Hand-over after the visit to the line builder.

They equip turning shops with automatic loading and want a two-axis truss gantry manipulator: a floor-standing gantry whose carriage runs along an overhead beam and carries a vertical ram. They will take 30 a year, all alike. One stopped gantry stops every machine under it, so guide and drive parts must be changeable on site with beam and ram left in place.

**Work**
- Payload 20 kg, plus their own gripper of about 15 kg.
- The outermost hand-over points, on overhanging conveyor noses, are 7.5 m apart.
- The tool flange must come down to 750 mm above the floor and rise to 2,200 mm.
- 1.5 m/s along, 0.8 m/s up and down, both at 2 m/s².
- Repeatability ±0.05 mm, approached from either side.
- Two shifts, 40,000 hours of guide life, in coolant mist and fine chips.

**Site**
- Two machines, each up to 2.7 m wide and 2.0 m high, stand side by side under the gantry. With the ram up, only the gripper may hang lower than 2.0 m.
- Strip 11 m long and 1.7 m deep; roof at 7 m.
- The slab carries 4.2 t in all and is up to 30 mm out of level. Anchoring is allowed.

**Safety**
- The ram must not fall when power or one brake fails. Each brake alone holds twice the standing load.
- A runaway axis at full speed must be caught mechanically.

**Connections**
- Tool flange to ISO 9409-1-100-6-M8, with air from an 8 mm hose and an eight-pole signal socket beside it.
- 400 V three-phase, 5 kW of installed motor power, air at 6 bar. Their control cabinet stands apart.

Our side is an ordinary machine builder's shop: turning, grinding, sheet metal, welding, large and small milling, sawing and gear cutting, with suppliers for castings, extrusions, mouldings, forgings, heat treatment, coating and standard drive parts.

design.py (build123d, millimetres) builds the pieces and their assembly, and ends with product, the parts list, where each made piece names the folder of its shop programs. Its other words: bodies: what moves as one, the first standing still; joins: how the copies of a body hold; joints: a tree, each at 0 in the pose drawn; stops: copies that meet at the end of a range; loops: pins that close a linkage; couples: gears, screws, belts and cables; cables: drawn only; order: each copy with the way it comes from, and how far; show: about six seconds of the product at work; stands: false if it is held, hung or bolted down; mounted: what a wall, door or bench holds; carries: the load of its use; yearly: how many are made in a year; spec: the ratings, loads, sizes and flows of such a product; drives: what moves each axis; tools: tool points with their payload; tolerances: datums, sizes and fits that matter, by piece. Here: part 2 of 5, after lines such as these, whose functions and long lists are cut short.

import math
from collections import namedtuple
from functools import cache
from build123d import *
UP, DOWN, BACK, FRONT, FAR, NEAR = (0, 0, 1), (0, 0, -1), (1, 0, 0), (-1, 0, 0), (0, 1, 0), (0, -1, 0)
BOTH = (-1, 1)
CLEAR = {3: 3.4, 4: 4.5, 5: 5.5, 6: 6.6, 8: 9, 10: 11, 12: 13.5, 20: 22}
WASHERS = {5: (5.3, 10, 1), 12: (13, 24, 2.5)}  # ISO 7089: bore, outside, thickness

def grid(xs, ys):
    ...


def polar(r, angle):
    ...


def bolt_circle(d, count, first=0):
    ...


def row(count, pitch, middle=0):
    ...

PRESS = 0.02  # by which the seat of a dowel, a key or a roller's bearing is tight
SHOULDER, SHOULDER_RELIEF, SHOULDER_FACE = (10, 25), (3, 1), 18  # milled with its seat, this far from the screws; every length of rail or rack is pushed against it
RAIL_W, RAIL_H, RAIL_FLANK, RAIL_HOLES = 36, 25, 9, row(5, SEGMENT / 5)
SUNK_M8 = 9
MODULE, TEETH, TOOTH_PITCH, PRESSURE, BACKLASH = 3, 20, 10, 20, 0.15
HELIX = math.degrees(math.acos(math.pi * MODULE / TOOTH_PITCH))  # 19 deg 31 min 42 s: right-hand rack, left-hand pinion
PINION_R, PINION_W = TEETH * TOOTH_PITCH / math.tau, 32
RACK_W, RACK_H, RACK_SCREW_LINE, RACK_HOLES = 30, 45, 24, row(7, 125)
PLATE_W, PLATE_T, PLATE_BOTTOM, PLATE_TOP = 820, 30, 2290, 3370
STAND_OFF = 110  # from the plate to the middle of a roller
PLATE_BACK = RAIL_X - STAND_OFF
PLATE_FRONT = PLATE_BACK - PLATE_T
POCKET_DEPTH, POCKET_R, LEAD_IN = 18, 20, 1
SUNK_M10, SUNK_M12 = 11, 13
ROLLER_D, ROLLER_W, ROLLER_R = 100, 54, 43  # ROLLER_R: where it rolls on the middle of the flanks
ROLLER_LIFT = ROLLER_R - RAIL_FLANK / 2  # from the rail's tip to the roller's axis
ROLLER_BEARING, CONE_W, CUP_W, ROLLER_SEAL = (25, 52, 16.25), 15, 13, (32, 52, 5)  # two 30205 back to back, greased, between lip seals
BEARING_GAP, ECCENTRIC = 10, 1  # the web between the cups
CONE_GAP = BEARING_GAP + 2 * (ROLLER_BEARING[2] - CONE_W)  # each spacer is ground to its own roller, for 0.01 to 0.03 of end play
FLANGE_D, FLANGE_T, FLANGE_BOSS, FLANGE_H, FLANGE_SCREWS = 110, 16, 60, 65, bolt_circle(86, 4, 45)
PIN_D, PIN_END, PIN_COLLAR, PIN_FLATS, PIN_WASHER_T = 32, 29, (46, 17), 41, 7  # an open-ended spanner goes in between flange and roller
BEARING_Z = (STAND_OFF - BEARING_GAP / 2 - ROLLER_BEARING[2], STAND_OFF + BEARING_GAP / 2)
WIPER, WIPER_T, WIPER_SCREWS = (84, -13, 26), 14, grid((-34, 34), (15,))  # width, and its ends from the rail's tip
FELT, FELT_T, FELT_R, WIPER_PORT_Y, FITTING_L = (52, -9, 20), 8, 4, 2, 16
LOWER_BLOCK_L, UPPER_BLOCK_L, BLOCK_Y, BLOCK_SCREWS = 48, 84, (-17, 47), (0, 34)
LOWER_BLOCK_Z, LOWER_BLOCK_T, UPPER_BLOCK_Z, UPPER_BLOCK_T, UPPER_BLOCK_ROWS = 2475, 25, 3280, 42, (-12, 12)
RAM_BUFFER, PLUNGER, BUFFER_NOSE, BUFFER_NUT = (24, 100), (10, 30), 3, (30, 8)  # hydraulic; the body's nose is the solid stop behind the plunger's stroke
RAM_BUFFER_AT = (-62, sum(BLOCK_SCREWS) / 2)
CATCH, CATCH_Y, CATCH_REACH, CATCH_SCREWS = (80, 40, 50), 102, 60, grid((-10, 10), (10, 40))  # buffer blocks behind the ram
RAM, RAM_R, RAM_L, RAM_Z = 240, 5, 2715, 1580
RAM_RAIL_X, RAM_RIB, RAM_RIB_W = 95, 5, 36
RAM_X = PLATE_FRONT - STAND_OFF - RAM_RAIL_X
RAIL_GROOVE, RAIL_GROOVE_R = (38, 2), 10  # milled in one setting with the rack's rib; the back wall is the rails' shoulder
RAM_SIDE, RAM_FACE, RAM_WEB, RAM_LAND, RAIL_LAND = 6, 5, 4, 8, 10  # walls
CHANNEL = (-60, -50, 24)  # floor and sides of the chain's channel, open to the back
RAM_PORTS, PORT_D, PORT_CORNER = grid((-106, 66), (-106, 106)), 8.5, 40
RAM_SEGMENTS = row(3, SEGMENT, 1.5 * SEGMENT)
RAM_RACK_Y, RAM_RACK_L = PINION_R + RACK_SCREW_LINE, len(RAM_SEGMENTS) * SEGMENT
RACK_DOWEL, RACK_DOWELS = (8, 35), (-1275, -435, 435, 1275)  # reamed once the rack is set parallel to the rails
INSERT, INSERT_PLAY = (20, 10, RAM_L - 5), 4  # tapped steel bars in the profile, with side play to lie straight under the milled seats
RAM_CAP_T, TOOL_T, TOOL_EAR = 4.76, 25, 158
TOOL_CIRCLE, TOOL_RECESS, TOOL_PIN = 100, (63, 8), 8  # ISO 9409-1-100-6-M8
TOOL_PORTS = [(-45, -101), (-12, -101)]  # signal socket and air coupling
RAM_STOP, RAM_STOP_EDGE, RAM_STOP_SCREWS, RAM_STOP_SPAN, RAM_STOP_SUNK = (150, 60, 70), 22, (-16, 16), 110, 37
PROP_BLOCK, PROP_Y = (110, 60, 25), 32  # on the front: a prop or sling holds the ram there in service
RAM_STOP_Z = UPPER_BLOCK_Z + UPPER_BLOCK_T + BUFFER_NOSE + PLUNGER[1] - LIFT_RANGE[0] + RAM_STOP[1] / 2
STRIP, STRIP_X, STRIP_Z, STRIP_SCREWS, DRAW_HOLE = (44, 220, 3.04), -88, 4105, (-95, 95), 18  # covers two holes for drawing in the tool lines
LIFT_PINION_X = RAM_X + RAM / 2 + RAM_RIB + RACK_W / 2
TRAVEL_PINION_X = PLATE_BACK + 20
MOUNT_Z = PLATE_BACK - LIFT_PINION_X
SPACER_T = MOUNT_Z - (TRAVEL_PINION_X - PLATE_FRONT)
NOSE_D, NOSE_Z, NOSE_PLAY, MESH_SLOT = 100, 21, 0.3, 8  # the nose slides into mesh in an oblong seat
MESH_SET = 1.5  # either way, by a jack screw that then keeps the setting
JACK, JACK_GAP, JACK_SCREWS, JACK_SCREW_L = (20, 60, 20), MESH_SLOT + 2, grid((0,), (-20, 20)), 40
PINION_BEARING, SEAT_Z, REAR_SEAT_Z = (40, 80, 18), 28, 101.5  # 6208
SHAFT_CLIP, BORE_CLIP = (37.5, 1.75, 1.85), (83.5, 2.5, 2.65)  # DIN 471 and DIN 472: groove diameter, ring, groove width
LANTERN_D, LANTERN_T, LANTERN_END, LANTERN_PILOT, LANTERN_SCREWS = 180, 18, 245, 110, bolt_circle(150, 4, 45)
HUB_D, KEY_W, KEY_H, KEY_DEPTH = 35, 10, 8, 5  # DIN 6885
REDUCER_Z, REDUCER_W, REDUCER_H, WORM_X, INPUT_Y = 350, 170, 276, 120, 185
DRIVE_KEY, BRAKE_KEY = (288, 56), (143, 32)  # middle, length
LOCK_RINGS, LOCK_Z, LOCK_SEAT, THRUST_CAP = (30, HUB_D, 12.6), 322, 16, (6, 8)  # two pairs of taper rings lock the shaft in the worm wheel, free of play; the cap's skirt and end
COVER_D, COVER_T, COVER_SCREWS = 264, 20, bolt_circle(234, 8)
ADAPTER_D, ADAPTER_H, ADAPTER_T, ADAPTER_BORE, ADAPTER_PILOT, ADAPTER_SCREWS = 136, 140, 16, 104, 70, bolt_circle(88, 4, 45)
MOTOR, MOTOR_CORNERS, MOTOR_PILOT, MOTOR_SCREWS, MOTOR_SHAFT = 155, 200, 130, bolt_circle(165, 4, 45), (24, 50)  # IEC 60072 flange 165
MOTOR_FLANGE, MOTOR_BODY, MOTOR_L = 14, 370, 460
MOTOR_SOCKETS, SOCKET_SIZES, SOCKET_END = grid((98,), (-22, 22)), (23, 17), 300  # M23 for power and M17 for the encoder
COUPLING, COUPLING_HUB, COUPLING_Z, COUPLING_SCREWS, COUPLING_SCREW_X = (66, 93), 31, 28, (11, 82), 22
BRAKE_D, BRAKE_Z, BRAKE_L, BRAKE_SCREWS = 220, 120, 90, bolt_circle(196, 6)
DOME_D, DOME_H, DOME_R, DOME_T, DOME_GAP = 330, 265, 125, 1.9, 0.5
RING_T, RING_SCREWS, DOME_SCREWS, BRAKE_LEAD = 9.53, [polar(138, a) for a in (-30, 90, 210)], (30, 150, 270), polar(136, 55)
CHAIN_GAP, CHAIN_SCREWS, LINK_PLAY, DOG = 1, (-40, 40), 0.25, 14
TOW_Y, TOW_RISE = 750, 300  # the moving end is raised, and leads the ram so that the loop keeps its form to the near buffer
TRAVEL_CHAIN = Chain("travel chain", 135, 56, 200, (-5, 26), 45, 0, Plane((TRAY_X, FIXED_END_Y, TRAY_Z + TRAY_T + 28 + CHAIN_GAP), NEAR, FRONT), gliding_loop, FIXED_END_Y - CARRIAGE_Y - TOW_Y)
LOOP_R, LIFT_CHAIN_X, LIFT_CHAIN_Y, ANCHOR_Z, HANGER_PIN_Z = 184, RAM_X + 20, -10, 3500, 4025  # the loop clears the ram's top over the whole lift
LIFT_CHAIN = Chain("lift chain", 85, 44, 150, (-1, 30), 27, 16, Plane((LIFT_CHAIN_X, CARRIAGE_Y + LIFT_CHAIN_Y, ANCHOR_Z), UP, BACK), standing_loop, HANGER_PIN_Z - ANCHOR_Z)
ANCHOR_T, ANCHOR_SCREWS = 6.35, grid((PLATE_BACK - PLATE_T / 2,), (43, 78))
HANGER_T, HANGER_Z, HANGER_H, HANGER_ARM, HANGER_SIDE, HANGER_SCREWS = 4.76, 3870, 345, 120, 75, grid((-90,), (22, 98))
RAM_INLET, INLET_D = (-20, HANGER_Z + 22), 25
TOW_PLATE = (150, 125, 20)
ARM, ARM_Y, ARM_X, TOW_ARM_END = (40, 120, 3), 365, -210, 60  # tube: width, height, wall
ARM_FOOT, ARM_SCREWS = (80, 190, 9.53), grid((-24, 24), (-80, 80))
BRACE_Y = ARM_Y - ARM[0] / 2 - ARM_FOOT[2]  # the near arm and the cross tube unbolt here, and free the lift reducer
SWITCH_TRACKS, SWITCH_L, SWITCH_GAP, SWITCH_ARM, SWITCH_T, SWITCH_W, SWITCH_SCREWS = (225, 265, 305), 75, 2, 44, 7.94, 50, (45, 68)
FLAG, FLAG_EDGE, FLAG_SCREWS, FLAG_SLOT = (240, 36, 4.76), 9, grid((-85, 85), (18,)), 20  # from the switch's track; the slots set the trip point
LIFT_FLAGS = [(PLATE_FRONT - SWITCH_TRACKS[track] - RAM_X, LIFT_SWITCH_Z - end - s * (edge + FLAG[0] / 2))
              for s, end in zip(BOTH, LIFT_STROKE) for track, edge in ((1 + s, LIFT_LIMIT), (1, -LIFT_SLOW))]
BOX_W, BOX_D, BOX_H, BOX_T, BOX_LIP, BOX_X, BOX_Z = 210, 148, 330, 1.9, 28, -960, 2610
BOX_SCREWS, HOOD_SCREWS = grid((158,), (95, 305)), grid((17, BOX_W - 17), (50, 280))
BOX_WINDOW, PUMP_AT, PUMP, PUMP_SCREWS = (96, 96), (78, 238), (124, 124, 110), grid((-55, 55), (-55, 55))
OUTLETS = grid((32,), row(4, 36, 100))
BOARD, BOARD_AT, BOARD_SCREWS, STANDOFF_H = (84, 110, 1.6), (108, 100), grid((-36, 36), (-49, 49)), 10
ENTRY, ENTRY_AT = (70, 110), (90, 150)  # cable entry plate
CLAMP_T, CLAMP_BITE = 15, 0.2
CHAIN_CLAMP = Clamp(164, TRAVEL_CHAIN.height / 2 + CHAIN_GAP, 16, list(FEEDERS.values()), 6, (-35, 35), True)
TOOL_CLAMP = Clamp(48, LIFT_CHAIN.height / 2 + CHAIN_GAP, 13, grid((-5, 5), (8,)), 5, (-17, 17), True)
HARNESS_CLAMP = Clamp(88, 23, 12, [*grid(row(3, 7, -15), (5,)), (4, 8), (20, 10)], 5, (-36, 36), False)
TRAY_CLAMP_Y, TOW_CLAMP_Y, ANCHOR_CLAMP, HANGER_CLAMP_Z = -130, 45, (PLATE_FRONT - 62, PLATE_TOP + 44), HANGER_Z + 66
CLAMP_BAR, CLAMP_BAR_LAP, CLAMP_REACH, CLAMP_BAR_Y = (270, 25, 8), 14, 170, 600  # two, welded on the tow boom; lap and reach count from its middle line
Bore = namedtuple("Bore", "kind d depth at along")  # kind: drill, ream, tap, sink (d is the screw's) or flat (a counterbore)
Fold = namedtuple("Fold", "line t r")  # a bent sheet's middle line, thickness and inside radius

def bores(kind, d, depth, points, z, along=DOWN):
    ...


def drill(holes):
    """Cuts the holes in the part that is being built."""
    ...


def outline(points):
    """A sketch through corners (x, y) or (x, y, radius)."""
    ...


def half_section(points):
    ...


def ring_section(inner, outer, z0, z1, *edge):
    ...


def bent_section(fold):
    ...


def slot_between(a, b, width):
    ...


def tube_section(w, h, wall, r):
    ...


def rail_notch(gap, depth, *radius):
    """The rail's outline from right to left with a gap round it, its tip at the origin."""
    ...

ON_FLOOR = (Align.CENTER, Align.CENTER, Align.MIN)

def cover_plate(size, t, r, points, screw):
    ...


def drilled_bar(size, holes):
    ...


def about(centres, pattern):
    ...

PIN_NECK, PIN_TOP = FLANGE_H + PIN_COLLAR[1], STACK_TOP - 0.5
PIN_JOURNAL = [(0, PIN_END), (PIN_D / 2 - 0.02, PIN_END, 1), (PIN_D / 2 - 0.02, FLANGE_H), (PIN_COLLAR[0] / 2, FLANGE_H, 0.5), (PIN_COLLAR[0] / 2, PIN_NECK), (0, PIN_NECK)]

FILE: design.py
CONE_SEAT = ROLLER_BEARING[0] / 2 - 0.005  # the pin stands still, so the cones slide on
PIN_SEAT = [(0, PIN_NECK), (ROLLER_SEAL[0] / 2, PIN_NECK), (ROLLER_SEAL[0] / 2, BEARING_Z[0]), (CONE_SEAT, BEARING_Z[0]), (CONE_SEAT, PIN_TOP, 1), (0, PIN_TOP)]
PIN_BORES = [Bore("tap", 12, 24, (0, 0, PIN_END), UP), Bore("tap", 10, 22, (ECCENTRIC, 0, PIN_TOP), DOWN)]


def pin_hexagon():
    return outline(bolt_circle(PIN_FLATS / math.cos(math.pi / 6), 6))


def make_eccentric_pin():
    with BuildPart() as p:
        revolve(half_section(PIN_JOURNAL), Axis.Z)
        revolve(Pos(ECCENTRIC, 0) * half_section(PIN_SEAT), Axis((ECCENTRIC, 0, 0), UP))
        with BuildSketch(Plane.XY.offset(FLANGE_H)):
            Circle(PIN_COLLAR[0])
            add(pin_hexagon(), mode=Mode.SUBTRACT)
        extrude(amount=PIN_COLLAR[1], mode=Mode.SUBTRACT)
        drill(PIN_BORES)
    return p.part


def vee_flank(r):
    return (RAIL_W - RAIL_FLANK) / 2 + r - ROLLER_R


VEE_ROOT = ROLLER_LIFT - 2
ROLLER_HALF = [(VEE_ROOT, vee_flank(VEE_ROOT)), (ROLLER_D / 2, vee_flank(ROLLER_D / 2)), (ROLLER_D / 2, ROLLER_W / 2, 1), ((ROLLER_BEARING[1] - PRESS) / 2, ROLLER_W / 2, 1), ((ROLLER_BEARING[1] - PRESS) / 2, BEARING_GAP / 2), (23, BEARING_GAP / 2)]
ROLLER_SECTION = ROLLER_HALF + [(q[0], -q[1], *q[2:]) for q in ROLLER_HALF[::-1]]
BEARING_SPACER_SECTION = ring_section(ROLLER_BEARING[0] + 0.3, 32, 0, CONE_GAP)
PIN_WASHER_SECTION = ring_section(10.2, ROLLER_SEAL[0], 0, PIN_WASHER_T)


def turned(section):
    with BuildPart() as p:
        revolve(half_section(section), Axis.Z)
    return p.part


def make_vee_roller():
    return turned(ROLLER_SECTION)


def make_bearing_spacer():
    return turned(BEARING_SPACER_SECTION)


def make_bearing_retainer():
    return turned(PIN_WASHER_SECTION)


def wiper_outline():
    w, low, high = WIPER
    return outline([(-w / 2, low, 3), (-w / 2, high, 10), (w / 2, high, 10), (w / 2, low, 3), *rail_notch(1.5, low, 6)])


def felt_pocket():
    w, low, high = FELT
    return outline([(x, y, FELT_R) for x, y in ((-w / 2, low), (w / 2, low), (w / 2, high), (-w / 2, high))])


WIPER_BORES = bores("drill", CLEAR[5], WIPER_T, WIPER_SCREWS, 0, UP)
WIPER_PORTS = [Bore("tap", 5, 15, (s * WIPER[0] / 2, WIPER_PORT_Y, WIPER_T / 2), (-s, 0, 0)) for s in BOTH]  # to the felt, for an oil line or the oil can


def make_wiper_holder():
    with BuildPart() as p:
        extrude(wiper_outline(), WIPER_T)
        extrude(felt_pocket(), FELT_T, mode=Mode.SUBTRACT)
        drill(WIPER_BORES + WIPER_PORTS)
    return p.part


def make_wiper_felt():
    w, low, high = FELT
    with BuildPart() as p:
        extrude(outline([(-w / 2, low, FELT_R), (-w / 2, high, FELT_R), (w / 2, high, FELT_R), (w / 2, low, FELT_R), *rail_notch(-0.2, low)]), FELT_T)  # pressed 0.2 onto the rail
    return p.part


def block_outline(length):
    low, high = BLOCK_Y
    return outline([(-length, low, 6), (-length, high, 16), (STAND_OFF, high), (STAND_OFF, low), *rail_notch(4, low, 8)])


def foot_bores(rows):
    return [Bore("tap", 8, 23, (STAND_OFF, y, z), FRONT) for y, z in grid(BLOCK_SCREWS, rows)]


LOWER_BLOCK_BORES = bores("tap", 5, LOWER_BLOCK_T + 2, WIPER_SCREWS, LOWER_BLOCK_T / 2) + foot_bores((0,))
UPPER_BLOCK_BORES = ([hole for s in BOTH for hole in bores("tap", 5, 14, WIPER_SCREWS, s * UPPER_BLOCK_T / 2, (0, 0, -s))]  # from both faces: one piece serves left and right
                     + bores("tap", RAM_BUFFER[0], UPPER_BLOCK_T + 3, [RAM_BUFFER_AT], UPPER_BLOCK_T / 2) + foot_bores(UPPER_BLOCK_ROWS))


def wiper_block(length, t, holes):
    with BuildPart() as p:
        extrude(block_outline(length), t / 2, both=True)
        drill(holes)
    return p.part


def make_upper_wiper_block():
    return wiper_block(UPPER_BLOCK_L, UPPER_BLOCK_T, UPPER_BLOCK_BORES)


def make_lower_wiper_block():
    return wiper_block(LOWER_BLOCK_L, LOWER_BLOCK_T, LOWER_BLOCK_BORES)


CATCH_BORES = bores("tap", RAM_BUFFER[0], CATCH[2] + 3, [(-CATCH_REACH, 0)], 0, UP) + [Bore("tap", 8, 23, (0, y, z), FRONT) for y, z in CATCH_SCREWS]


def catch_outline():
    return outline([(0, -CATCH[1] / 2), (0, CATCH[1] / 2), (-CATCH[0], CATCH[1] / 2, 12), (-CATCH[0], -CATCH[1] / 2, 12)])


def make_buffer_block():
    with BuildPart() as p:
        extrude(catch_outline(), CATCH[2])
        drill(CATCH_BORES)
    return p.part


# ---------------------------------------------------------------- drives
@cache
def helical_gear(width):
    """Left hand, with a tooth on +x at z = 0. Pinion and rack flanks stay as hobbed and hardened, not ground."""
    angle = math.atan(math.tan(math.radians(PRESSURE)) / math.cos(math.radians(HELIX)))
    base, root, tip, step = PINION_R * math.cos(angle), PINION_R - 1.25 * MODULE, PINION_R + MODULE, 360 / TEETH
    twist = math.degrees(width * math.tan(math.radians(HELIX)) / PINION_R)

    def half_tooth(r):
        roll = math.acos(base / r)
        return math.degrees((TOOTH_PITCH / 2 - BACKLASH) / (2 * PINION_R) + math.tan(angle) - angle - math.tan(roll) + roll)

    radii = [base + (tip - base) * f for f in (0, 0.1, 0.3, 0.6, 1)]
    with BuildSketch(Plane.XY.offset(-width / 2)) as s:
        with BuildLine():
            for a in row(TEETH, step, twist / 2 + step / 2):
                for side in BOTH:
                    flank = [polar(r, a + side * half_tooth(r)) for r in radii]
                    Spline(*flank)
                    RadiusArc(polar(root, a + side * 0.43 * step), flank[0], -side * 0.55 * MODULE)
                ThreePointArc(*[polar(tip, a + k * half_tooth(tip)) for k in (-1, 0, 1)])
                ThreePointArc(*[polar(root, a + k * step) for k in (0.43, 0.5, 0.57)])
        make_face()
    return Solid.extrude_linear_with_rotation(s.sketch.face(), (0, 0, -width / 2), (0, 0, width), -twist)


SEAT_R, HUB_R, LOCK_R = PINION_BEARING[0] / 2 + 0.005, HUB_D / 2 - 0.015, LOCK_RINGS[0] / 2
CLIP_Z = SEAT_Z + PINION_BEARING[2]
SHAFT_NECK = [(0, PINION_W / 2), (24, PINION_W / 2), (24, SEAT_Z), (SEAT_R, SEAT_Z), (SEAT_R, CLIP_Z), (SHAFT_CLIP[0] / 2, CLIP_Z), (SHAFT_CLIP[0] / 2, CLIP_Z + SHAFT_CLIP[2]), (SEAT_R, CLIP_Z + SHAFT_CLIP[2])]
PINION_SHAFT_SECTION = SHAFT_NECK + [(SEAT_R, CLIP_Z + 8), (19, CLIP_Z + 11), (19, LANTERN_END - 3), (HUB_R, LANTERN_END), (HUB_R, LOCK_Z), (LOCK_R, LOCK_Z), (LOCK_R, LOCK_Z + LOCK_SEAT, 1), (0, LOCK_Z + LOCK_SEAT)]
LOCK_BORES = bores("tap", 12, 28, [(0, 0)], LOCK_Z + LOCK_SEAT)
BRAKE_SHAFT_SECTION = SHAFT_NECK + [(SEAT_R, BRAKE_Z), (HUB_R, BRAKE_Z + 3), (HUB_R, BRAKE_Z + 45, 1), (0, BRAKE_Z + 45)]


def keyway(key, width=KEY_W - PRESS):
    with BuildSketch(Plane.YZ.offset(HUB_D / 2 - KEY_DEPTH)) as s, Locations((0, key[0])):
        SlotOverall(key[1], width, rotation=90)
    return s.sketch


def pinion_shaft(section, key, holes=()):
    with BuildPart() as p:
        revolve(half_section(section), Axis.Z)
        extrude(keyway(key), KEY_H, mode=Mode.SUBTRACT)
        add(helical_gear(PINION_W))
        if holes:
            drill(holes)
    return p.part


def make_pinion_shaft():
    return pinion_shaft(PINION_SHAFT_SECTION, DRIVE_KEY, LOCK_BORES)


def make_brake_pinion_shaft():
    return pinion_shaft(BRAKE_SHAFT_SECTION, BRAKE_KEY)


THRUST_CAP_SECTION = [(LOCK_R + 0.1, 0), (HUB_D / 2 - 0.1, 0), (HUB_D / 2 - 0.1, sum(THRUST_CAP), 1), (CLEAR[12] / 2, sum(THRUST_CAP)), (CLEAR[12] / 2, THRUST_CAP[0]), (LOCK_R + 0.1, THRUST_CAP[0])]


def make_thrust_cap():
    return turned(THRUST_CAP_SECTION)


JACK_BORES = bores("drill", CLEAR[8], JACK[2] + 1, JACK_SCREWS, JACK[2]) + [Bore("tap", 8, JACK[0] + 3, (JACK[0] / 2, 0, JACK[2] / 2), FRONT)]


def make_jack_block():
    return drilled_bar(JACK, JACK_BORES)


SETTING_HOLE = 12 + 2 * MESH_SET
BORE_R, THROAT_R = PINION_BEARING[1] / 2, 36
NOSE_SECTION = [(THROAT_R, CLIP_Z), (BORE_R, CLIP_Z), (BORE_R, SEAT_Z), (BORE_CLIP[0] / 2, SEAT_Z), (BORE_CLIP[0] / 2, SEAT_Z - BORE_CLIP[2]), (BORE_R, SEAT_Z - BORE_CLIP[2]),
                (BORE_R, NOSE_Z, 1), (NOSE_D / 2, NOSE_Z, 1), (NOSE_D / 2, MOUNT_Z)]
WAIST = (NOSE_D / 2, MOUNT_Z + LANTERN_T, LANTERN_END - LANTERN_T)
LANTERN_SECTION = NOSE_SECTION + [(LANTERN_D / 2, MOUNT_Z, 1), (LANTERN_D / 2, WAIST[1]), WAIST[:2], WAIST[::2], (LANTERN_D / 2, WAIST[2]), (LANTERN_D / 2, LANTERN_END, 1),
                                  (LANTERN_PILOT / 2 - 0.02, LANTERN_END), (LANTERN_PILOT / 2 - 0.02, LANTERN_END + 5, 1), (THROAT_R, LANTERN_END + 5, 1)]
LANTERN_BORES = bores("drill", SETTING_HOLE, LANTERN_T + 1, LANTERN_SCREWS, MOUNT_Z, UP) + bores("drill", CLEAR[12], LANTERN_T + 1, LANTERN_SCREWS, LANTERN_END)


def drilled(section, *holes):
    with BuildPart() as p:
        revolve(half_section(section), Axis.Z)
        for group in holes:
            drill(group)
    return p.part


def make_drive_lantern():
    return drilled(LANTERN_SECTION, LANTERN_BORES)


DRIVE_SPACER_SECTION = ring_section(NOSE_D + NOSE_PLAY, LANTERN_D, 0, SPACER_T, 1)
DRIVE_SPACER_BORES = bores("drill", SETTING_HOLE, SPACER_T + 1, LANTERN_SCREWS, SPACER_T)


def make_drive_spacer():
    return drilled(DRIVE_SPACER_SECTION, DRIVE_SPACER_BORES)


ADAPTER_SECTION = [(25, -5), (ADAPTER_PILOT / 2 - 0.02, -5, 1), (ADAPTER_PILOT / 2 - 0.02, 0), (ADAPTER_D / 2, 0, 0.5), (ADAPTER_D / 2, ADAPTER_H - ADAPTER_T, 2), (MOTOR_CORNERS / 2, ADAPTER_H - ADAPTER_T),
                   (MOTOR_CORNERS / 2, ADAPTER_H), (MOTOR_PILOT / 2 + 0.02, ADAPTER_H, 0.5), (MOTOR_PILOT / 2 + 0.02, ADAPTER_H - 5), (ADAPTER_BORE / 2, ADAPTER_H - 5), (ADAPTER_BORE / 2, ADAPTER_T), (25, ADAPTER_T)]
ADAPTER_BORES = bores("drill", CLEAR[8], ADAPTER_T + 1, ADAPTER_SCREWS, 0, UP) + bores("tap", 10, ADAPTER_T + 3, MOTOR_SCREWS, ADAPTER_H)
ADAPTER_KEYHOLES = [Bore("drill", 10, 35, (COUPLING_SCREW_X, ADAPTER_D / 2, COUPLING_Z + z), NEAR) for z in COUPLING_SCREWS]  # for the key on the coupling's screws


def make_motor_adapter():
    with BuildPart() as p:
        revolve(half_section(ADAPTER_SECTION), Axis.Z)
        Box(MOTOR, MOTOR, 3 * ADAPTER_H, mode=Mode.INTERSECT)
        drill(ADAPTER_BORES + ADAPTER_KEYHOLES)
    return p.part


BRAKE_HOUSING_SECTION = NOSE_SECTION + [(BRAKE_D / 2, MOUNT_Z, 1), (BRAKE_D / 2, BRAKE_Z, 1), (BORE_R, BRAKE_Z, 1), (BORE_R, REAR_SEAT_Z), (THROAT_R, REAR_SEAT_Z)]
BRAKE_HOUSING_BORES = bores("drill", SETTING_HOLE, BRAKE_Z - MOUNT_Z, LANTERN_SCREWS, BRAKE_Z) + bores("tap", 8, BRAKE_Z - MOUNT_Z + 3, BRAKE_SCREWS, BRAKE_Z)
BRAKE_COUNTERBORES = bores("flat", 27, SUNK_M12 + WASHERS[12][2], LANTERN_SCREWS, BRAKE_Z)


def make_brake_housing():
    return drilled(BRAKE_HOUSING_SECTION, BRAKE_HOUSING_BORES, BRAKE_COUNTERBORES)


RING_R = DOME_D / 2 - DOME_T - 0.15
RING_BORES = [Bore("tap", 4, 10, (*polar(RING_R, a), RING_T / 2), (*polar(-1, a), 0)) for a in DOME_SCREWS]


def make_dome_ring():
    with BuildPart() as p:
        with BuildSketch():
            Circle(RING_R)
            Circle(BRAKE_D / 2 + 2, mode=Mode.SUBTRACT)
            with Locations(*RING_SCREWS):
                Circle(3.5, mode=Mode.SUBTRACT)
            with Locations(BRAKE_LEAD):
                Circle(8, mode=Mode.SUBTRACT)
            with Locations((-RING_R, 0)):  # open at the jack screw
                Rectangle(RING_R, JACK[1] + 6, mode=Mode.SUBTRACT)
        extrude(amount=RING_T)
        drill(RING_BORES)
    return p.part


DOME_BORES = [Bore("drill", CLEAR[4], DOME_T + 2, (*polar(DOME_D / 2, -a), DOME_H + DOME_GAP - RING_T / 2), (*polar(-1, -a), 0)) for a in DOME_SCREWS]


def make_brake_dome():
    """Its crown lies on z = 0."""
    r = DOME_D / 2
    with BuildPart() as p:
        revolve(Plane.XZ * outline([(0, 0), (r, 0, DOME_R), (r, DOME_H), (r - DOME_T, DOME_H), (r - DOME_T, DOME_T, DOME_R - DOME_T), (0, DOME_T)]), Axis.Z)
        drill(DOME_BORES)
    return p.part


OIL_POST_L, OIL_POST_AF = (PLATE_FRONT - LIFT_PINION_X) - (TRAVEL_PINION_X - PLATE_BACK), 22
OIL_POST_STUD = [(0, -18), (5, -18, 1), (5, -3), (3.8, -3), (3.8, 0), (0, 0)]
OIL_POST_BORES = [Bore("tap", 10, 20, (0, 0, OIL_POST_L), DOWN), Bore("tap", 5, OIL_POST_AF / 2, (0, -OIL_POST_AF / 2, OIL_POST_L - 21), FAR)]


def make_oil_post():
    with BuildPart() as p:
        with BuildSketch():
            RegularPolygon(OIL_POST_AF / 2, 6, major_radius=False)
        extrude(amount=OIL_POST_L)
        revolve(half_section(OIL_POST_STUD), Axis.Z)
        drill(OIL_POST_BORES)
    return p.part


# ---------------------------------------------------------------- chain arm, brackets and service box
ARM_L, ARM_R = ARM_X - PLATE_BACK - ARM_FOOT[2], 4
TOW_SCREWS = grid(CHAIN_SCREWS, (20 - TOW_PLATE[1] / 2,))
TOW_ARM_Y = TOW_Y + TRAVEL_CHAIN.pitch / 2 - TOW_SCREWS[0][1]
TOW_ARM_L, TOW_ARM_BEVEL, BOOM_L, CROSS_END = TOW_ARM_END - ARM_X, 30, TOW_ARM_Y - ARM_Y, BRACE_Y - ARM_FOOT[2]


def arm_tube(plan):
    """A tube along x, cut to the given plan."""
    with BuildPart() as p:
        extrude(Plane.YZ * tube_section(*ARM, ARM_R), PLATE_W, both=True)
        extrude(plan, ARM[1], both=True, mode=Mode.INTERSECT)
    return p.part


def make_chain_arm():
    w = ARM[0]
    return arm_tube(outline([(0, -w), (ARM_L + w, -w), (ARM_L - w, w), (0, w)]))


def make_arm_cross_tube():
    w = ARM[0]
    return arm_tube(outline([(-ARM_Y - w, -w), (CROSS_END, -w), (CROSS_END, w), (w - ARM_Y, w)]))


def make_tow_boom():
    w = ARM[0]
    return arm_tube(outline([(-w, -w), (BOOM_L - w, -w), (BOOM_L + w, w), (w, w)]))


def make_tow_arm():
    w = ARM[0]
    with BuildPart() as p:
        add(arm_tube(outline([(w, -w), (2 * TOW_ARM_L, -w), (2 * TOW_ARM_L, w), (-w, w)])))
        split(bisect_by=Plane(Pos(TOW_ARM_L, 0) * Rot(0, 90 - TOW_ARM_BEVEL, 0)), keep=Keep.BOTTOM)
    return p.part


def make_arm_foot():
    return cover_plate(ARM_FOOT[:2], ARM_FOOT[2], 8, ARM_SCREWS, 8)


TOW_BORES = bores("drill", 7, TOW_PLATE[2] + 1, TOW_SCREWS + grid(CHAIN_CLAMP.screws, (TOW_CLAMP_Y,)), TOW_PLATE[2])


def make_tow_block():
    return drilled_bar(TOW_PLATE, TOW_BORES)


ANCHOR_FACE = LIFT_CHAIN_Y + LIFT_CHAIN.height / 2 + CHAIN_GAP
ANCHOR_FOLD = Fold([(ANCHOR_SCREWS[1][1] + 15, ANCHOR_T / 2), (ANCHOR_FACE + ANCHOR_T / 2, ANCHOR_T / 2), (ANCHOR_FACE + ANCHOR_T / 2, ANCHOR_Z - PLATE_TOP - 22)], ANCHOR_T, 8)
ANCHOR_BORES = [Bore("sink", 6, ANCHOR_T + 1, (ANCHOR_FACE + ANCHOR_T, ANCHOR_Z - LIFT_CHAIN.pitch / 2 - PLATE_TOP, LIFT_CHAIN_X + s - PLATE_BACK), FRONT) for s in CHAIN_SCREWS]
ANCHOR_BORES += [Bore("drill", CLEAR[5], ANCHOR_T + 1, (ANCHOR_FACE + ANCHOR_T, ANCHOR_CLAMP[1] + s - PLATE_TOP, ANCHOR_CLAMP[0] - PLATE_BACK), FRONT) for s in TOOL_CLAMP.screws]


def make_chain_anchor():
    """A blade that reaches from the plate's top edge into the ram's channel."""
    length = PLATE_BACK - LIFT_CHAIN_X + 60
    with BuildPart() as p:
        extrude(bent_section(ANCHOR_FOLD), -length)
        with Locations((0, 0, -length)):
            Box(200, 36, length - 65, align=ON_FLOOR, mode=Mode.SUBTRACT)
        with BuildSketch(Plane.XZ), Locations(*[(y, x - PLATE_BACK) for x, y in ANCHOR_SCREWS]):
            Circle(CLEAR[8] / 2)
        extrude(amount=-ANCHOR_T, mode=Mode.SUBTRACT)
        drill(ANCHOR_BORES)
    return p.part


HANGER_WEB = LIFT_CHAIN_Y - 2 * LOOP_R - LIFT_CHAIN.height / 2 - CHAIN_GAP - HANGER_T / 2
HANGER_X = LIFT_CHAIN_X - RAM_X
HANGER_FOLD = Fold([(RAM_R - RAM / 2, -(RAM + HANGER_T) / 2), (HANGER_X - 88, -(RAM + HANGER_T) / 2), (HANGER_X - 88, HANGER_WEB), (HANGER_X + 88, HANGER_WEB), (HANGER_X + 88, HANGER_WEB + HANGER_SIDE)], HANGER_T, 5)


def make_chain_hanger():
    with BuildPart() as p:
        extrude(bent_section(HANGER_FOLD), HANGER_H)
        extrude(Plane.YZ * outline([(0, HANGER_ARM), (0, HANGER_H), (HANGER_WEB + HANGER_SIDE, HANGER_H), (HANGER_WEB + HANGER_SIDE, HANGER_ARM, 15)]), -RAM, mode=Mode.SUBTRACT)
        with BuildSketch(Plane.XZ):
            with Locations((HANGER_X, 225)):
                RectangleRounded(100, 170, 8)
            with Locations(*HANGER_SCREWS):
                Circle(CLEAR[8] / 2)
            with Locations(*[(HANGER_X + s, HANGER_PIN_Z - LIFT_CHAIN.pitch / 2 - HANGER_Z) for s in CHAIN_SCREWS]):
                Circle(3.5)
            with Locations(*[(RAM_INLET[0] + s, HANGER_CLAMP_Z - HANGER_Z) for s in TOOL_CLAMP.screws]):
                Circle(3)
        extrude(amount=2 * RAM, mode=Mode.SUBTRACT)
    return p.part


SWITCH_FOLD = Fold([(SWITCH_T / 2, SWITCH_SCREWS[1] + 12), (SWITCH_T / 2, SWITCH_T / 2), (SWITCH_TRACKS[2] + 20, SWITCH_T / 2)], SWITCH_T, 12)


def make_switch_bracket():
    with BuildPart() as p:
        extrude(bent_section(SWITCH_FOLD), SWITCH_W / 2, both=True)
        with BuildSketch(Plane.XZ), Locations(*grid(SWITCH_TRACKS, (0,))):
            Circle(6.25)
        extrude(amount=-SWITCH_T, mode=Mode.SUBTRACT)
        with BuildSketch(Plane.YZ), Locations(*grid(SWITCH_SCREWS, (0,))):
            Circle(CLEAR[6] / 2)
        extrude(amount=SWITCH_T, mode=Mode.SUBTRACT)
    return p.part

BOX_FOLD = Fold([(x + BOX_T / 2, y + BOX_T / 2) for x, y in ((BOX_LIP, BOX_D - BOX_T), (0, BOX_D - BOX_T), (0, 0), (BOX_W - BOX_T, 0), (BOX_W - BOX_T, BOX_D - BOX_T), (BOX_W - BOX_T - BOX_LIP, BOX_D - BOX_T))], BOX_T, 2)


def make_service_box():
    with BuildPart() as p:
        extrude(bent_section(BOX_FOLD), BOX_H)
        with BuildSketch(Plane.XZ):
            with Locations(PUMP_AT):
                RectangleRounded(*BOX_WINDOW, 12)
            for points, d in ((BOX_SCREWS, CLEAR[8]), (about([PUMP_AT], PUMP_SCREWS), CLEAR[5]), (OUTLETS, 12.5), (about([BOARD_AT], BOARD_SCREWS), 4.2)):
                with Locations(*points):
                    Circle(d / 2)
        extrude(amount=-BOX_T, mode=Mode.SUBTRACT)
        with BuildSketch(Plane.XZ.offset(-BOX_D)), Locations(*HOOD_SCREWS):
            Circle(3.2)
        extrude(amount=BOX_T, mode=Mode.SUBTRACT)
        with BuildSketch(Plane.YZ.offset(BOX_W)), Locations(ENTRY_AT):
            RectangleRounded(*ENTRY, 10)
        extrude(amount=-BOX_T, mode=Mode.SUBTRACT)
    return p.part


HOOD_FOLD = Fold([(x, s * (BOX_H / 2 + 2 + BOX_T / 2)) for x, s in ((0, -1), (BOX_D + BOX_T / 2, -1), (BOX_D + BOX_T / 2, 1), (0, 1))], BOX_T, 2)


def make_service_hood():
    with BuildPart() as p:
        extrude(bent_section(HOOD_FOLD), BOX_W)
        with BuildSketch(Plane.YZ.offset(BOX_D)), Locations(*[(z - BOX_H / 2, x) for x, z in HOOD_SCREWS]):
            Circle(3)
        extrude(amount=BOX_T, mode=Mode.SUBTRACT)
    return p.part


def make_junction_board():
    with BuildPart() as p:
        with BuildSketch():
            Rectangle(*BOARD[:2])
            with Locations(*BOARD_SCREWS):
                Circle(1.6, mode=Mode.SUBTRACT)
        extrude(amount=BOARD[2])
    return p.part


def clamp_bores(clamp, side):
    """Of the saddle (-1) or of the cap (1)."""
    kind, d = ("tap", clamp.screw) if side > 0 and clamp.tapped else ("drill", CLEAR[clamp.screw])
    return [Bore(kind, d, (clamp.cap if side > 0 else clamp.stand) + 2, (x, 0, CLAMP_T / 2), (0, side, 0)) for x in clamp.screws]


def clamp_blank(clamp, side):
    """The halves meet at y = 0; their grooves are a little shallow, and squeeze the cables' jackets."""
    height = side * (clamp.cap if side > 0 else clamp.stand)
    with BuildPart() as p:
        with BuildSketch():
            add(outline([(-clamp.length / 2, 0), (clamp.length / 2, 0), (clamp.length / 2, height, 2), (-clamp.length / 2, height, 2)]))
            for x, d in clamp.lanes:
                with Locations((x, -side * CLAMP_BITE)):
                    Circle(d / 2, mode=Mode.SUBTRACT)
        extrude(amount=CLAMP_T)
    return p.part


def clamp_half(clamp, side):
    with BuildPart() as p:
        add(clamp_blank(clamp, side))
        drill(clamp_bores(clamp, side))
    return p.part


def make_feeder_saddle():
    return clamp_half(CHAIN_CLAMP, -1)


def make_feeder_cap():
    return clamp_half(CHAIN_CLAMP, 1)


def make_tool_line_saddle():
    return clamp_half(TOOL_CLAMP, -1)


def make_tool_line_cap():
    return clamp_half(TOOL_CLAMP, 1)


def make_harness_saddle():
    return clamp_half(HARNESS_CLAMP, -1)


def make_harness_cap():
    return clamp_half(HARNESS_CLAMP, 1)


CLAMP_BAR_MIDDLE = CLAMP_BAR[0] / 2 - CLAMP_BAR_LAP
CLAMP_BAR_BORES = bores("drill", CLEAR[CHAIN_CLAMP.screw], CLAMP_BAR[2] + 1, [(CLAMP_REACH - CLAMP_BAR_MIDDLE + s, 0) for s in CHAIN_CLAMP.screws], CLAMP_BAR[2])


def make_clamp_bar():
    return drilled_bar(CLAMP_BAR, CLAMP_BAR_BORES)


# ---------------------------------------------------------------- ram
RAIL_INSERT_Y, RACK_INSERT_X = RAM / 2 - RAIL_GROOVE[1] - RAIL_LAND, RAM / 2 + RAM_RIB - RAM_LAND
GROOVE_BACK, GROOVE_END = RAM_RAIL_X + SHOULDER_FACE, RAM_RACK_L + 2 * RAIL_GROOVE_R
GROOVE_FRONT = GROOVE_BACK - RAIL_GROOVE[0]
GROOVE_CORNERS = [(x, z, RAIL_GROOVE_R) for x, z in ((GROOVE_FRONT, -2 * RAIL_GROOVE_R), (GROOVE_BACK, -2 * RAIL_GROOVE_R), (GROOVE_BACK, GROOVE_END), (GROOVE_FRONT, GROOVE_END))]


def oblong(x0, y0, x1, y1):
    return outline([(x0, y0), (x1, y0), (x1, y1), (x0, y1)])


def ram_outline(rib):
    half, (floor, near, far) = RAM / 2, CHANNEL
    start, end = row(2, RAM_RIB_W, RAM_RACK_Y)
    rack_rib = [(half, start, 1), (half + RAM_RIB, start), (half + RAM_RIB, end), (half, end, 1)] if rib else []
    return outline([(-half, -half, RAM_R), (half, -half, RAM_R), (half, near, 2), (floor, near, 4), (floor, far, 4), (half, far, 2), *rack_rib, (half, half, RAM_R), (-half, half, RAM_R)])


def ram_section():
    """A truss round the chain's channel: webs run from the channel's corners to the rails and the front edges, and carry the rollers' squeeze from rail to rail."""
    half, (floor, near, far) = RAM / 2, CHANNEL
    face, side, slot = half - RAM_FACE, half - RAM_SIDE, INSERT[0] + INSERT_PLAY
    rail_slot, rack_slot = (slot, INSERT[1] + 1), (INSERT[1] + 4, slot)
    with BuildSketch() as cells:
        Rectangle(2 * face, 2 * side)
        add(oblong(floor - RAM_WEB, near - RAM_WEB, half, far + RAM_WEB), mode=Mode.SUBTRACT)
        for s, wall in zip(BOTH, (near, far)):
            for x in (-face, RAM_RAIL_X):
                add(slot_between((floor - RAM_WEB / 2, wall + s * RAM_WEB / 2), (x, s * side), RAM_WEB), mode=Mode.SUBTRACT)
            add(outline([(-half, s * half), (PORT_CORNER - half, s * half), (-half, s * (half - PORT_CORNER))]), mode=Mode.SUBTRACT)
            add(oblong(RAM_PORTS[-1][0] - PORT_D, s * half, half, s * (RAIL_INSERT_Y - rail_slot[1] - RAM_WEB)), mode=Mode.SUBTRACT)
        add(oblong(-half, -half, STRIP_X + 12, 11 - half), mode=Mode.SUBTRACT)  # tapped for the hanger
        add(oblong(RACK_INSERT_X - rack_slot[0] - RAM_WEB, far, half, RAM_RACK_Y + slot / 2 + RAM_WEB), mode=Mode.SUBTRACT)
        fillet(cells.vertices(), 1.5)
    with BuildSketch() as s:
        add(ram_outline(True))
        add(cells.sketch, mode=Mode.SUBTRACT)
        with Locations(*[(RAM_RAIL_X, t * (RAIL_INSERT_Y - rail_slot[1] / 2)) for t in BOTH]):
            Rectangle(*rail_slot, mode=Mode.SUBTRACT)
        with Locations((RACK_INSERT_X - rack_slot[0] / 2, RAM_RACK_Y)):
            Rectangle(*rack_slot, mode=Mode.SUBTRACT)
        with Locations(*RAM_PORTS):
            Circle(PORT_D / 2, mode=Mode.SUBTRACT)
    return s.sketch


RAM_RAIL_HOLES = [s + h for s in RAM_SEGMENTS for h in RAIL_HOLES]
RAM_RACK_HOLES = [s + h for s in RAM_SEGMENTS for h in RACK_HOLES]
RAM_STOP_HOLES = [RAM_STOP_Z - RAM_Z + s for s in RAM_STOP_SCREWS]


def ram_side_bores(kind, d, depth, side, points):
    return [Bore(kind, d, depth, (x, side * RAM / 2, z), (0, -side, 0)) for x, z in points]


RAM_BORES = ([b for s in BOTH for d, holes in ((8, RAM_RAIL_HOLES), (10, RAM_STOP_HOLES)) for b in ram_side_bores("drill", CLEAR[d], RAIL_GROOVE[1] + RAIL_LAND + 1, s, grid((RAM_RAIL_X,), holes))]
             + [b for s in BOTH for b in ram_side_bores("drill", CLEAR[10], RAM_SIDE + 1, s, grid((RAM_RAIL_X - RAM_STOP_SPAN,), RAM_STOP_HOLES))]
             + [Bore("ream", RACK_DOWEL[0] - PRESS, RAM_LAND + 1, (RAM / 2 + RAM_RIB, RAM_RACK_Y, RAM_RACK_L / 2 + z), FRONT) for z in RACK_DOWELS]
             + [Bore("drill", CLEAR[8], RAM_LAND + 1, (RAM / 2 + RAM_RIB, RAM_RACK_Y, z), FRONT) for z in RAM_RACK_HOLES]
             + [Bore("drill", CLEAR[10], RAM_FACE + 1, (-RAM / 2, PROP_Y, z), BACK) for z in RAM_STOP_HOLES]
             + ram_side_bores("tap", 5, RAM_SIDE + 2, 1, [(x + across, z - RAM_Z + along) for x, z in LIFT_FLAGS for along, across in FLAG_SCREWS])
             + ram_side_bores("tap", 8, 17, -1, about([(0, HANGER_Z - RAM_Z)], HANGER_SCREWS))
             + ram_side_bores("tap", 5, 14, -1, [(STRIP_X, STRIP_Z - RAM_Z + s) for s in STRIP_SCREWS])
             + ram_side_bores("drill", INLET_D, RAM_SIDE + 1, -1, [(RAM_INLET[0], RAM_INLET[1] - RAM_Z)])
             + ram_side_bores("drill", DRAW_HOLE, 12, -1, grid((STRIP_X + 4,), row(2, 80, STRIP_Z - RAM_Z)))
             + bores("tap", 10, 25, RAM_PORTS, 0, UP) + bores("tap", 10, 25, RAM_PORTS, RAM_L))


def make_ram_profile():
    with BuildPart() as p:
        extrude(ram_section(), RAM_L)
        for s in BOTH:
            extrude(Plane.XZ.offset(s * RAM / 2) * outline(GROOVE_CORNERS), RAIL_GROOVE[1], both=True, mode=Mode.SUBTRACT)
        drill(RAM_BORES)
    return p.part


RAIL_INSERT_BORES = bores("tap", 8, INSERT[1] + 3, grid(RAM_RAIL_HOLES, (0,)), 0) + bores("tap", 10, INSERT[1] + 3, grid(RAM_STOP_HOLES, (0,)), 0)
RACK_INSERT_BORES = bores("tap", 8, INSERT[1] + 3, grid(RAM_RACK_HOLES, (0,)), 0)


def insert_bar(holes):
    with BuildPart() as p:
        Box(INSERT[2], *INSERT[:2], align=(Align.MIN, Align.CENTER, Align.MAX))
        drill(holes)
    return p.part


def make_rail_nut_bar():
    return insert_bar(RAIL_INSERT_BORES)


def make_rack_nut_bar():
    return insert_bar(RACK_INSERT_BORES)


def make_ram_cap():
    with BuildPart() as p:
        with BuildSketch():
            add(ram_outline(False))
            with Locations(*RAM_PORTS):
                Circle(CLEAR[10] / 2, mode=Mode.SUBTRACT)
        extrude(amount=RAM_CAP_T)
    return p.part


def make_ram_cover_strip():
    return cover_plate(STRIP[:2], STRIP[2], 4, grid((0,), STRIP_SCREWS), 5)


def tool_plate_outline():
    """Its two ears meet the buffers at the top of the lift."""
    half = [(-RAM / 2, RAM / 2, RAM_R), (TOOL_EAR, RAM / 2, 12), (TOOL_EAR, 64, 12), (RAM / 2, 64, 12)]
    return outline(half + [(x, -y, r) for x, y, r in half[::-1]])


TOOL_FACE_BORES = (bores("drill", CLEAR[10], TOOL_T, RAM_PORTS, 0, UP) + bores("tap", 8, 16, bolt_circle(TOOL_CIRCLE, 6, 30), 0, UP)
                   + bores("ream", TOOL_PIN, 10, [(TOOL_CIRCLE / 2, 0)], 0, UP))
TOOL_COUNTERBORES = bores("flat", 18, SUNK_M10, RAM_PORTS, 0, UP)
TOOL_SERVICE_BORES = (bores("tap", 16, TOOL_T + 3, TOOL_PORTS, 0, UP) + [Bore("tap", 12, 18, (-RAM / 2, 0, TOOL_T / 2), BACK)]
                      + [b for s in BOTH for b in ram_side_bores("tap", 12, 18, s, grid((-75, 85), (TOOL_T / 2,)))])


def make_tool_plate():
    with BuildPart() as p:
        extrude(tool_plate_outline(), TOOL_T)
        Cylinder(TOOL_RECESS[0] / 2, TOOL_RECESS[1], align=ON_FLOOR, mode=Mode.SUBTRACT)
        chamfer(p.faces().sort_by(Axis.Z)[0].inner_wires()[0].edges(), LEAD_IN)
        drill(TOOL_FACE_BORES + TOOL_SERVICE_BORES)
        drill(TOOL_COUNTERBORES)
    return p.part


RAM_STOP_POINTS = grid((0, RAM_STOP_SPAN), RAM_STOP_SCREWS)  # into the nut bar, and through the wall into nuts
RAM_STOP_BORES = bores("drill", CLEAR[10], RAM_STOP[2], RAM_STOP_POINTS, RAM_STOP[2]) + bores("flat", 18, RAM_STOP_SUNK, RAM_STOP_POINTS, RAM_STOP[2])
PROP_SCREWS = grid((PROP_Y - (RAM - PROP_BLOCK[0]) / 2,), RAM_STOP_SCREWS)
PROP_BORES = bores("sink", 10, PROP_BLOCK[2] + 1, PROP_SCREWS, PROP_BLOCK[2])


def make_service_block():
    return drilled_bar(PROP_BLOCK, PROP_BORES)


def ram_stop_outline():
    with BuildSketch() as s:
        with Locations((RAM_STOP[0] / 2 - RAM_STOP_EDGE, 0)):
            Rectangle(*RAM_STOP[:2])
    return s.sketch


def make_ram_stop():
    with BuildPart() as p:
        extrude(ram_stop_outline(), RAM_STOP[2])
        drill(RAM_STOP_BORES)
    return p.part


# ---------------------------------------------------------------- standard parts
CAP_HEADS = {3: (5.5, 2.5), 4: (7, 3), 5: (8.5, 4), 6: (10, 5), 8: (13, 6), 10: (16, 8), 12: (18, 10), 20: (30, 17)}  # head, key
LOW_KEYS = {4: 2.5, 5: 3, 6: 4, 8: 5, 10: 6}


@cache
def make_screw(name):
    standard, size = name.split()
    d, length = map(int, size[1:].split("x"))
    if standard == "ISO4762":
        (head, key), top = CAP_HEADS[d], d
        crown = [(d / 2, 0), (head / 2, 0), (head / 2, d, d / 10)]
    elif standard == "ISO7380":
        head, key, top = {4: 7.6, 5: 9.5, 6: 10.5, 8: 14}[d], LOW_KEYS[d], 0.55 * d
        crown = [(d / 2, 0), (head / 2, 0), (head / 2, 0.15 * top), (0.42 * head, 0.55 * top), (0.24 * head, top)]
    else:
        key, top, crown = LOW_KEYS[d], 0, [(d / 2, -0.62 * d), (1.12 * d, 0)]
    with BuildPart() as p:
        revolve(half_section([(0, -length), (d / 2, -length), *crown, (0, top)]), Axis.Z)
        with BuildSketch(Plane.XY.offset(top)):
            RegularPolygon(key / 2, 6, major_radius=False)
        extrude(amount=-0.55 * (top or 0.6 * d), mode=Mode.SUBTRACT)
    return p.part


def make_nut(d, across, height):
    with BuildPart() as p:
        with BuildSketch():
            RegularPolygon(across / 2, 6, major_radius=False)
        extrude(amount=height)
        revolve(half_section([(d / 2, 0), (across / 2, 0), (0.6 * across, 0.06 * across), (0.6 * across, height - 0.06 * across), (across / 2, height), (d / 2, height)]), Axis.Z, mode=Mode.INTERSECT)
    return p.part


def make_clinch_nut():
    return turned([(2.5, -0.9), (3.2, -0.9), (3.2, 0), (4.35, 0), (4.35, 2), (2.5, 2)])


def make_ring(inner, outer, height):
    return turned(ring_section(inner, outer, 0, height))


def make_rod(d, z0, z1, edge):
    return turned([(0, z0), (d / 2, z0, edge), (d / 2, z1, edge), (0, z1)])


def make_inner_ring(bore, outside, width):
    r = bore / 2 + 0.16 * (outside - bore)
    return turned([(bore / 2, 0, 0.6), (r, 0), (r, width), (bore / 2, width, 0.6)])


def make_outer_ring(bore, outside, width):
    """With its balls and seals, which stand back from the faces."""
    r, seal = bore / 2 + 0.16 * (outside - bore) + 0.02, outside / 2 - 0.16 * (outside - bore)
    return turned([(r, 0.3), (seal, 0.3), (seal, 0), (outside / 2, 0, 0.6), (outside / 2, width, 0.6), (seal, width), (seal, width - 0.3), (r, width - 0.3)])


def make_bearing_cone():
    """With its rollers and cage. The cup's back face lies on z = 0."""
    bore, _, width = ROLLER_BEARING
    front = width - CONE_W
    return turned([(bore / 2, front, 0.6), (17, front), (17, 2), (21.48, 2), (23.98, 12), (19, 14), (19, width), (bore / 2, width, 0.6)])


def make_bearing_cup():
    r = ROLLER_BEARING[1] / 2
    return turned([(21, 0), (r, 0, 0.6), (r, CUP_W, 0.6), (21 + CUP_W / 4, CUP_W)])


def make_locking_rings():
    """As the thrust cap has spread them, tight on the shaft and in the wheel."""
    bore, outside, length = LOCK_RINGS
    return make_ring(bore - PRESS, outside + PRESS, length)


def make_set_screw(d, length):
    with BuildPart() as p:
        add(make_rod(d, -length, 0, 0.6))
        with BuildSketch():
            RegularPolygon(d / 4, 6, major_radius=False)
        extrude(amount=-d, mode=Mode.SUBTRACT)
    return p.part


def make_circlip(inner, outer, t):
    with BuildPart() as p:
        revolve(half_section(ring_section(inner, outer, 0, t)), Axis.Z, 335)
    return p.part


def make_key(length):
    with BuildPart() as p:
        extrude(keyway((0, length), KEY_W), KEY_H)
    return p.part


def make_buffer(size, stud, length):
    r, height = size[0] / 2, size[1]
    ribs = [q for z in row(3, height / 4, height / 2) for q in ((r, z - 4), (r - 3, z), (r, z + 4))]
    return turned([(0, -length), (stud / 2, -length), (stud / 2, 0), (r, 0), *ribs, (r, height, r / 5), (0, height)])


def make_shock_absorber():
    """Its nose lies on z = 0."""
    (d, length), (rod, stroke) = RAM_BUFFER, PLUNGER
    return turned([(0, -length), (d / 2, -length, 1), (d / 2, 0, 1), (rod / 2, 0), (rod / 2, -2 * stroke), (0, -2 * stroke)])


# ---------------------------------------------------------------- bought units
OUTPUT_BEARING, WORM_BEARING, MOTOR_BEARING = (55, 90, 23), (30, 62, 16), (30, 62, 16)  # 32011, 7206, 6206
OUTPUT_SEAT, WORM_SEAT, SEAL_T, WHEEL_R, WORM_R = 60, 95, 8, 94, 25.5
MOTOR_SEATS, STATOR, MOTOR_BRAKE, ENCODER = (12, 345), (70, 120, 60, 230), (31, 110, 270, 325), (10.2, 58, 385, 430)  # bore, outside, from, to
OUTPUT_END = REDUCER_Z - LANTERN_END


def make_reducer_case(hand):
    """About the wheel's middle, with the output flange at -z and the worm upright on the side of x that hand gives."""
    x, half = hand * WORM_X, REDUCER_W / 2
    wide = WORM_X + ADAPTER_D / 2 + 4
    with BuildPart() as p:
        with BuildSketch(), Locations((hand * (wide - COVER_D / 2 - 3) / 2, 0)):
            RectangleRounded(wide + COVER_D / 2 + 3, REDUCER_H, 8)
        extrude(amount=half, both=True)
        with Locations(*[(hand * wide, y, s * half) for y in row(9, 22) for s in BOTH]):  # cooling fins
            Box(100, 10, 20, mode=Mode.SUBTRACT)
            Box(20, 10, 110, mode=Mode.SUBTRACT)
        with Locations(Plane((hand * wide, 0, 0), z_dir=(hand, 0, 0))):  # oil plug
            Cylinder(12, 10)
            Hole(5, 6)
        revolve(half_section(ring_section(0, LANTERN_D + 10, -OUTPUT_END, -half)), Axis.Z)
        upright = Plane((x, 0, 0), BACK, FAR).location
        worm_axis = Axis((x, 0, 0), FAR)
        revolve(upright * half_section(ring_section(0, ADAPTER_D, 0, INPUT_Y)), worm_axis)
        seat, end = WORM_BEARING[1] / 2, WORM_SEAT + WORM_BEARING[2]
        revolve(upright * half_section([(0, -end - 6), (27, -end - 6), (27, -end), (seat, -end), (seat, end), (26, end), (26, INPUT_Y - 6), (ADAPTER_PILOT / 2, INPUT_Y - 6),
                                        (ADAPTER_PILOT / 2, INPUT_Y - 1), (ADAPTER_PILOT / 2 + 1, INPUT_Y), (0, INPUT_Y)]), worm_axis, mode=Mode.SUBTRACT)
        seat, end = OUTPUT_BEARING[1] / 2, OUTPUT_SEAT + OUTPUT_BEARING[2]
        revolve(half_section([(0, -OUTPUT_END), (LANTERN_PILOT / 2 + 1, -OUTPUT_END), (LANTERN_PILOT / 2, 1 - OUTPUT_END), (LANTERN_PILOT / 2, 6 - OUTPUT_END), (40, 6 - OUTPUT_END), (40, -end), (seat, -end), (seat, -50),
                              (WHEEL_R + 12, -50), (WHEEL_R + 12, half), (0, half)]), Axis.Z, mode=Mode.SUBTRACT)
        drill(reducer_bores(hand))
    return p.part


def reducer_bores(hand):
    return (bores("tap", 12, 25, LANTERN_SCREWS, -OUTPUT_END, UP) + bores("tap", 8, 18, COVER_SCREWS, REDUCER_W / 2)
            + [Bore("tap", 8, 18, (hand * WORM_X + a, INPUT_Y, b), NEAR) for a, b in ADAPTER_SCREWS])


def make_reducer_cover():
    half, seat, end = REDUCER_W / 2, OUTPUT_BEARING[1] / 2, OUTPUT_SEAT + OUTPUT_BEARING[2]
    top = half + COVER_T
    return drilled([(seat, 50), (WHEEL_R + 12, 50), (WHEEL_R + 12, half), (COVER_D / 2, half), (COVER_D / 2, top, 3), (98, top), (92, top - 6), (40, top - 6), (40, end), (seat, end)],
                   bores("drill", CLEAR[8], COVER_T, COVER_SCREWS, top), bores("flat", 15, SUNK_M8, COVER_SCREWS, top))


def make_worm_wheel():
    r = OUTPUT_BEARING[0] / 2
    half = [(WHEEL_R + 6, 20), (70, 20), (70, 12), (34, 12), (34, OUTPUT_SEAT), (r, OUTPUT_SEAT), (r, OUTPUT_END - 8), (HUB_D / 2, OUTPUT_END - 8, 1)]
    with BuildPart() as p:
        revolve(half_section(half + [(q[0], -q[1], *q[2:]) for q in half[::-1]]), Axis.Z)
        Torus(WORM_X, WORM_X - WHEEL_R, mode=Mode.SUBTRACT)
        Box(HUB_D / 2 + 3.3, KEY_W + 0.04, 2 * OUTPUT_END, align=(Align.MIN, Align.CENTER, Align.CENTER), mode=Mode.SUBTRACT)
    return p.part


def make_worm():
    r, end, tip = WORM_BEARING[0] / 2, WORM_SEAT + WORM_BEARING[2], INPUT_Y + COUPLING_Z + COUPLING_HUB
    thread = [q for z in row(7, 15) for q in ((18, z - 5), (WORM_R, z - 2), (WORM_R, z + 2), (18, z + 5))]
    return turned([(0, -end), (r, -end), (r, -WORM_SEAT), (18, -WORM_SEAT), *thread, (18, WORM_SEAT), (r, WORM_SEAT), (r, INPUT_Y - 30), (MOTOR_SHAFT[0] / 2, INPUT_Y - 30), (MOTOR_SHAFT[0] / 2, tip, 1), (0, tip)])


def make_unit_bearing(bore, outside, width):
    return turned(ring_section(bore + 0.04, outside, 0, width, 0.6))


def make_lip_seal(bore, outside, t=SEAL_T):
    r = bore / 2 - 0.4  # the lip is stretched over the shaft
    return turned([(r, 0), (r + 2, 0), (r + 3, t - 2), (outside / 2 - 2, t - 2), (outside / 2 - 2, 0), (outside / 2, 0), (outside / 2, t), (r + 1, t), (r, 2)])


def make_shaft_guard():
    """The bright ring round the hollow shaft's end."""
    return turned([(36, -4), (40, -4), (40, 0), (48, 0), (48, 8, 2), (36, 8)])


def make_motor_housing():
    seat, width = MOTOR_BEARING[1] / 2, MOTOR_BEARING[2]
    with BuildPart() as p:
        with BuildSketch():
            Rectangle(MOTOR, MOTOR)
            Circle(MOTOR_CORNERS / 2, mode=Mode.INTERSECT)
            with Locations(*MOTOR_SCREWS):
                Circle(CLEAR[10] / 2, mode=Mode.SUBTRACT)
        extrude(amount=MOTOR_FLANGE)
        with BuildSketch(Plane.XY.offset(MOTOR_FLANGE)):
            Rectangle(MOTOR, MOTOR)
            with GridLocations(MOTOR, MOTOR, 2, 2):
                RectangleRounded(58, 58, 10, mode=Mode.SUBTRACT)
            with PolarLocations(MOTOR / 2, 3, 90, 270), GridLocations(0, 36, 1, 2):
                Rectangle(6, 10, mode=Mode.SUBTRACT)
        extrude(amount=MOTOR_BODY - MOTOR_FLANGE)
        with BuildSketch(Plane.XY.offset(MOTOR_BODY)):
            RectangleRounded(124, 124, 36)
        extrude(amount=MOTOR_L - MOTOR_BODY)
        fillet(p.edges().group_by(Axis.Z)[-1], 8)
        revolve(half_section([(0, -3.5), (MOTOR_PILOT / 2, -3.5, 0.6), (MOTOR_PILOT / 2, 0), (0, 0)]), Axis.Z)
        for (x, y), d in zip(MOTOR_SOCKETS, SOCKET_SIZES):
            with Locations((x - 5, y, SOCKET_END + 15)):
                Box(38, 28, 30, align=ON_FLOOR)
            with Locations((x, y, SOCKET_END)):
                Cylinder(d / 2, 15, align=ON_FLOOR)
        revolve(half_section([(0, -4), (16, -4), (16, MOTOR_SEATS[0]), (seat, MOTOR_SEATS[0]), (seat, MOTOR_SEATS[0] + width), (STATOR[1] / 2, MOTOR_SEATS[0] + width), (STATOR[1] / 2, MOTOR_BRAKE[2]), (MOTOR_BRAKE[1] / 2, MOTOR_BRAKE[2]),
                              (MOTOR_BRAKE[1] / 2, MOTOR_BRAKE[3]), (seat, MOTOR_BRAKE[3]), (seat, MOTOR_SEATS[1] + width), (16, MOTOR_SEATS[1] + width), (16, ENCODER[2]), (55, ENCODER[2]), (55, MOTOR_L - 6), (0, MOTOR_L - 6)]), Axis.Z, mode=Mode.SUBTRACT)
    return p.part


def make_motor_rotor():
    r, tail = MOTOR_BEARING[0] / 2, MOTOR_SEATS[1] + MOTOR_BEARING[2]
    return turned([(0, -MOTOR_SHAFT[1]), (MOTOR_SHAFT[0] / 2, -MOTOR_SHAFT[1], 1), (MOTOR_SHAFT[0] / 2, 0), (r, 0), (r, MOTOR_SEATS[0] + MOTOR_BEARING[2]), (18, MOTOR_SEATS[0] + MOTOR_BEARING[2]), (18, STATOR[2]), (STATOR[0] / 2 - 0.7, STATOR[2]),
                   (STATOR[0] / 2 - 0.7, STATOR[3]), (r, STATOR[3]), (r, MOTOR_SEATS[1] - 8), (18, MOTOR_SEATS[1] - 8), (18, MOTOR_SEATS[1]), (r, MOTOR_SEATS[1]), (r, tail), (5, tail), (5, ENCODER[3] - 10), (0, ENCODER[3] - 10)])
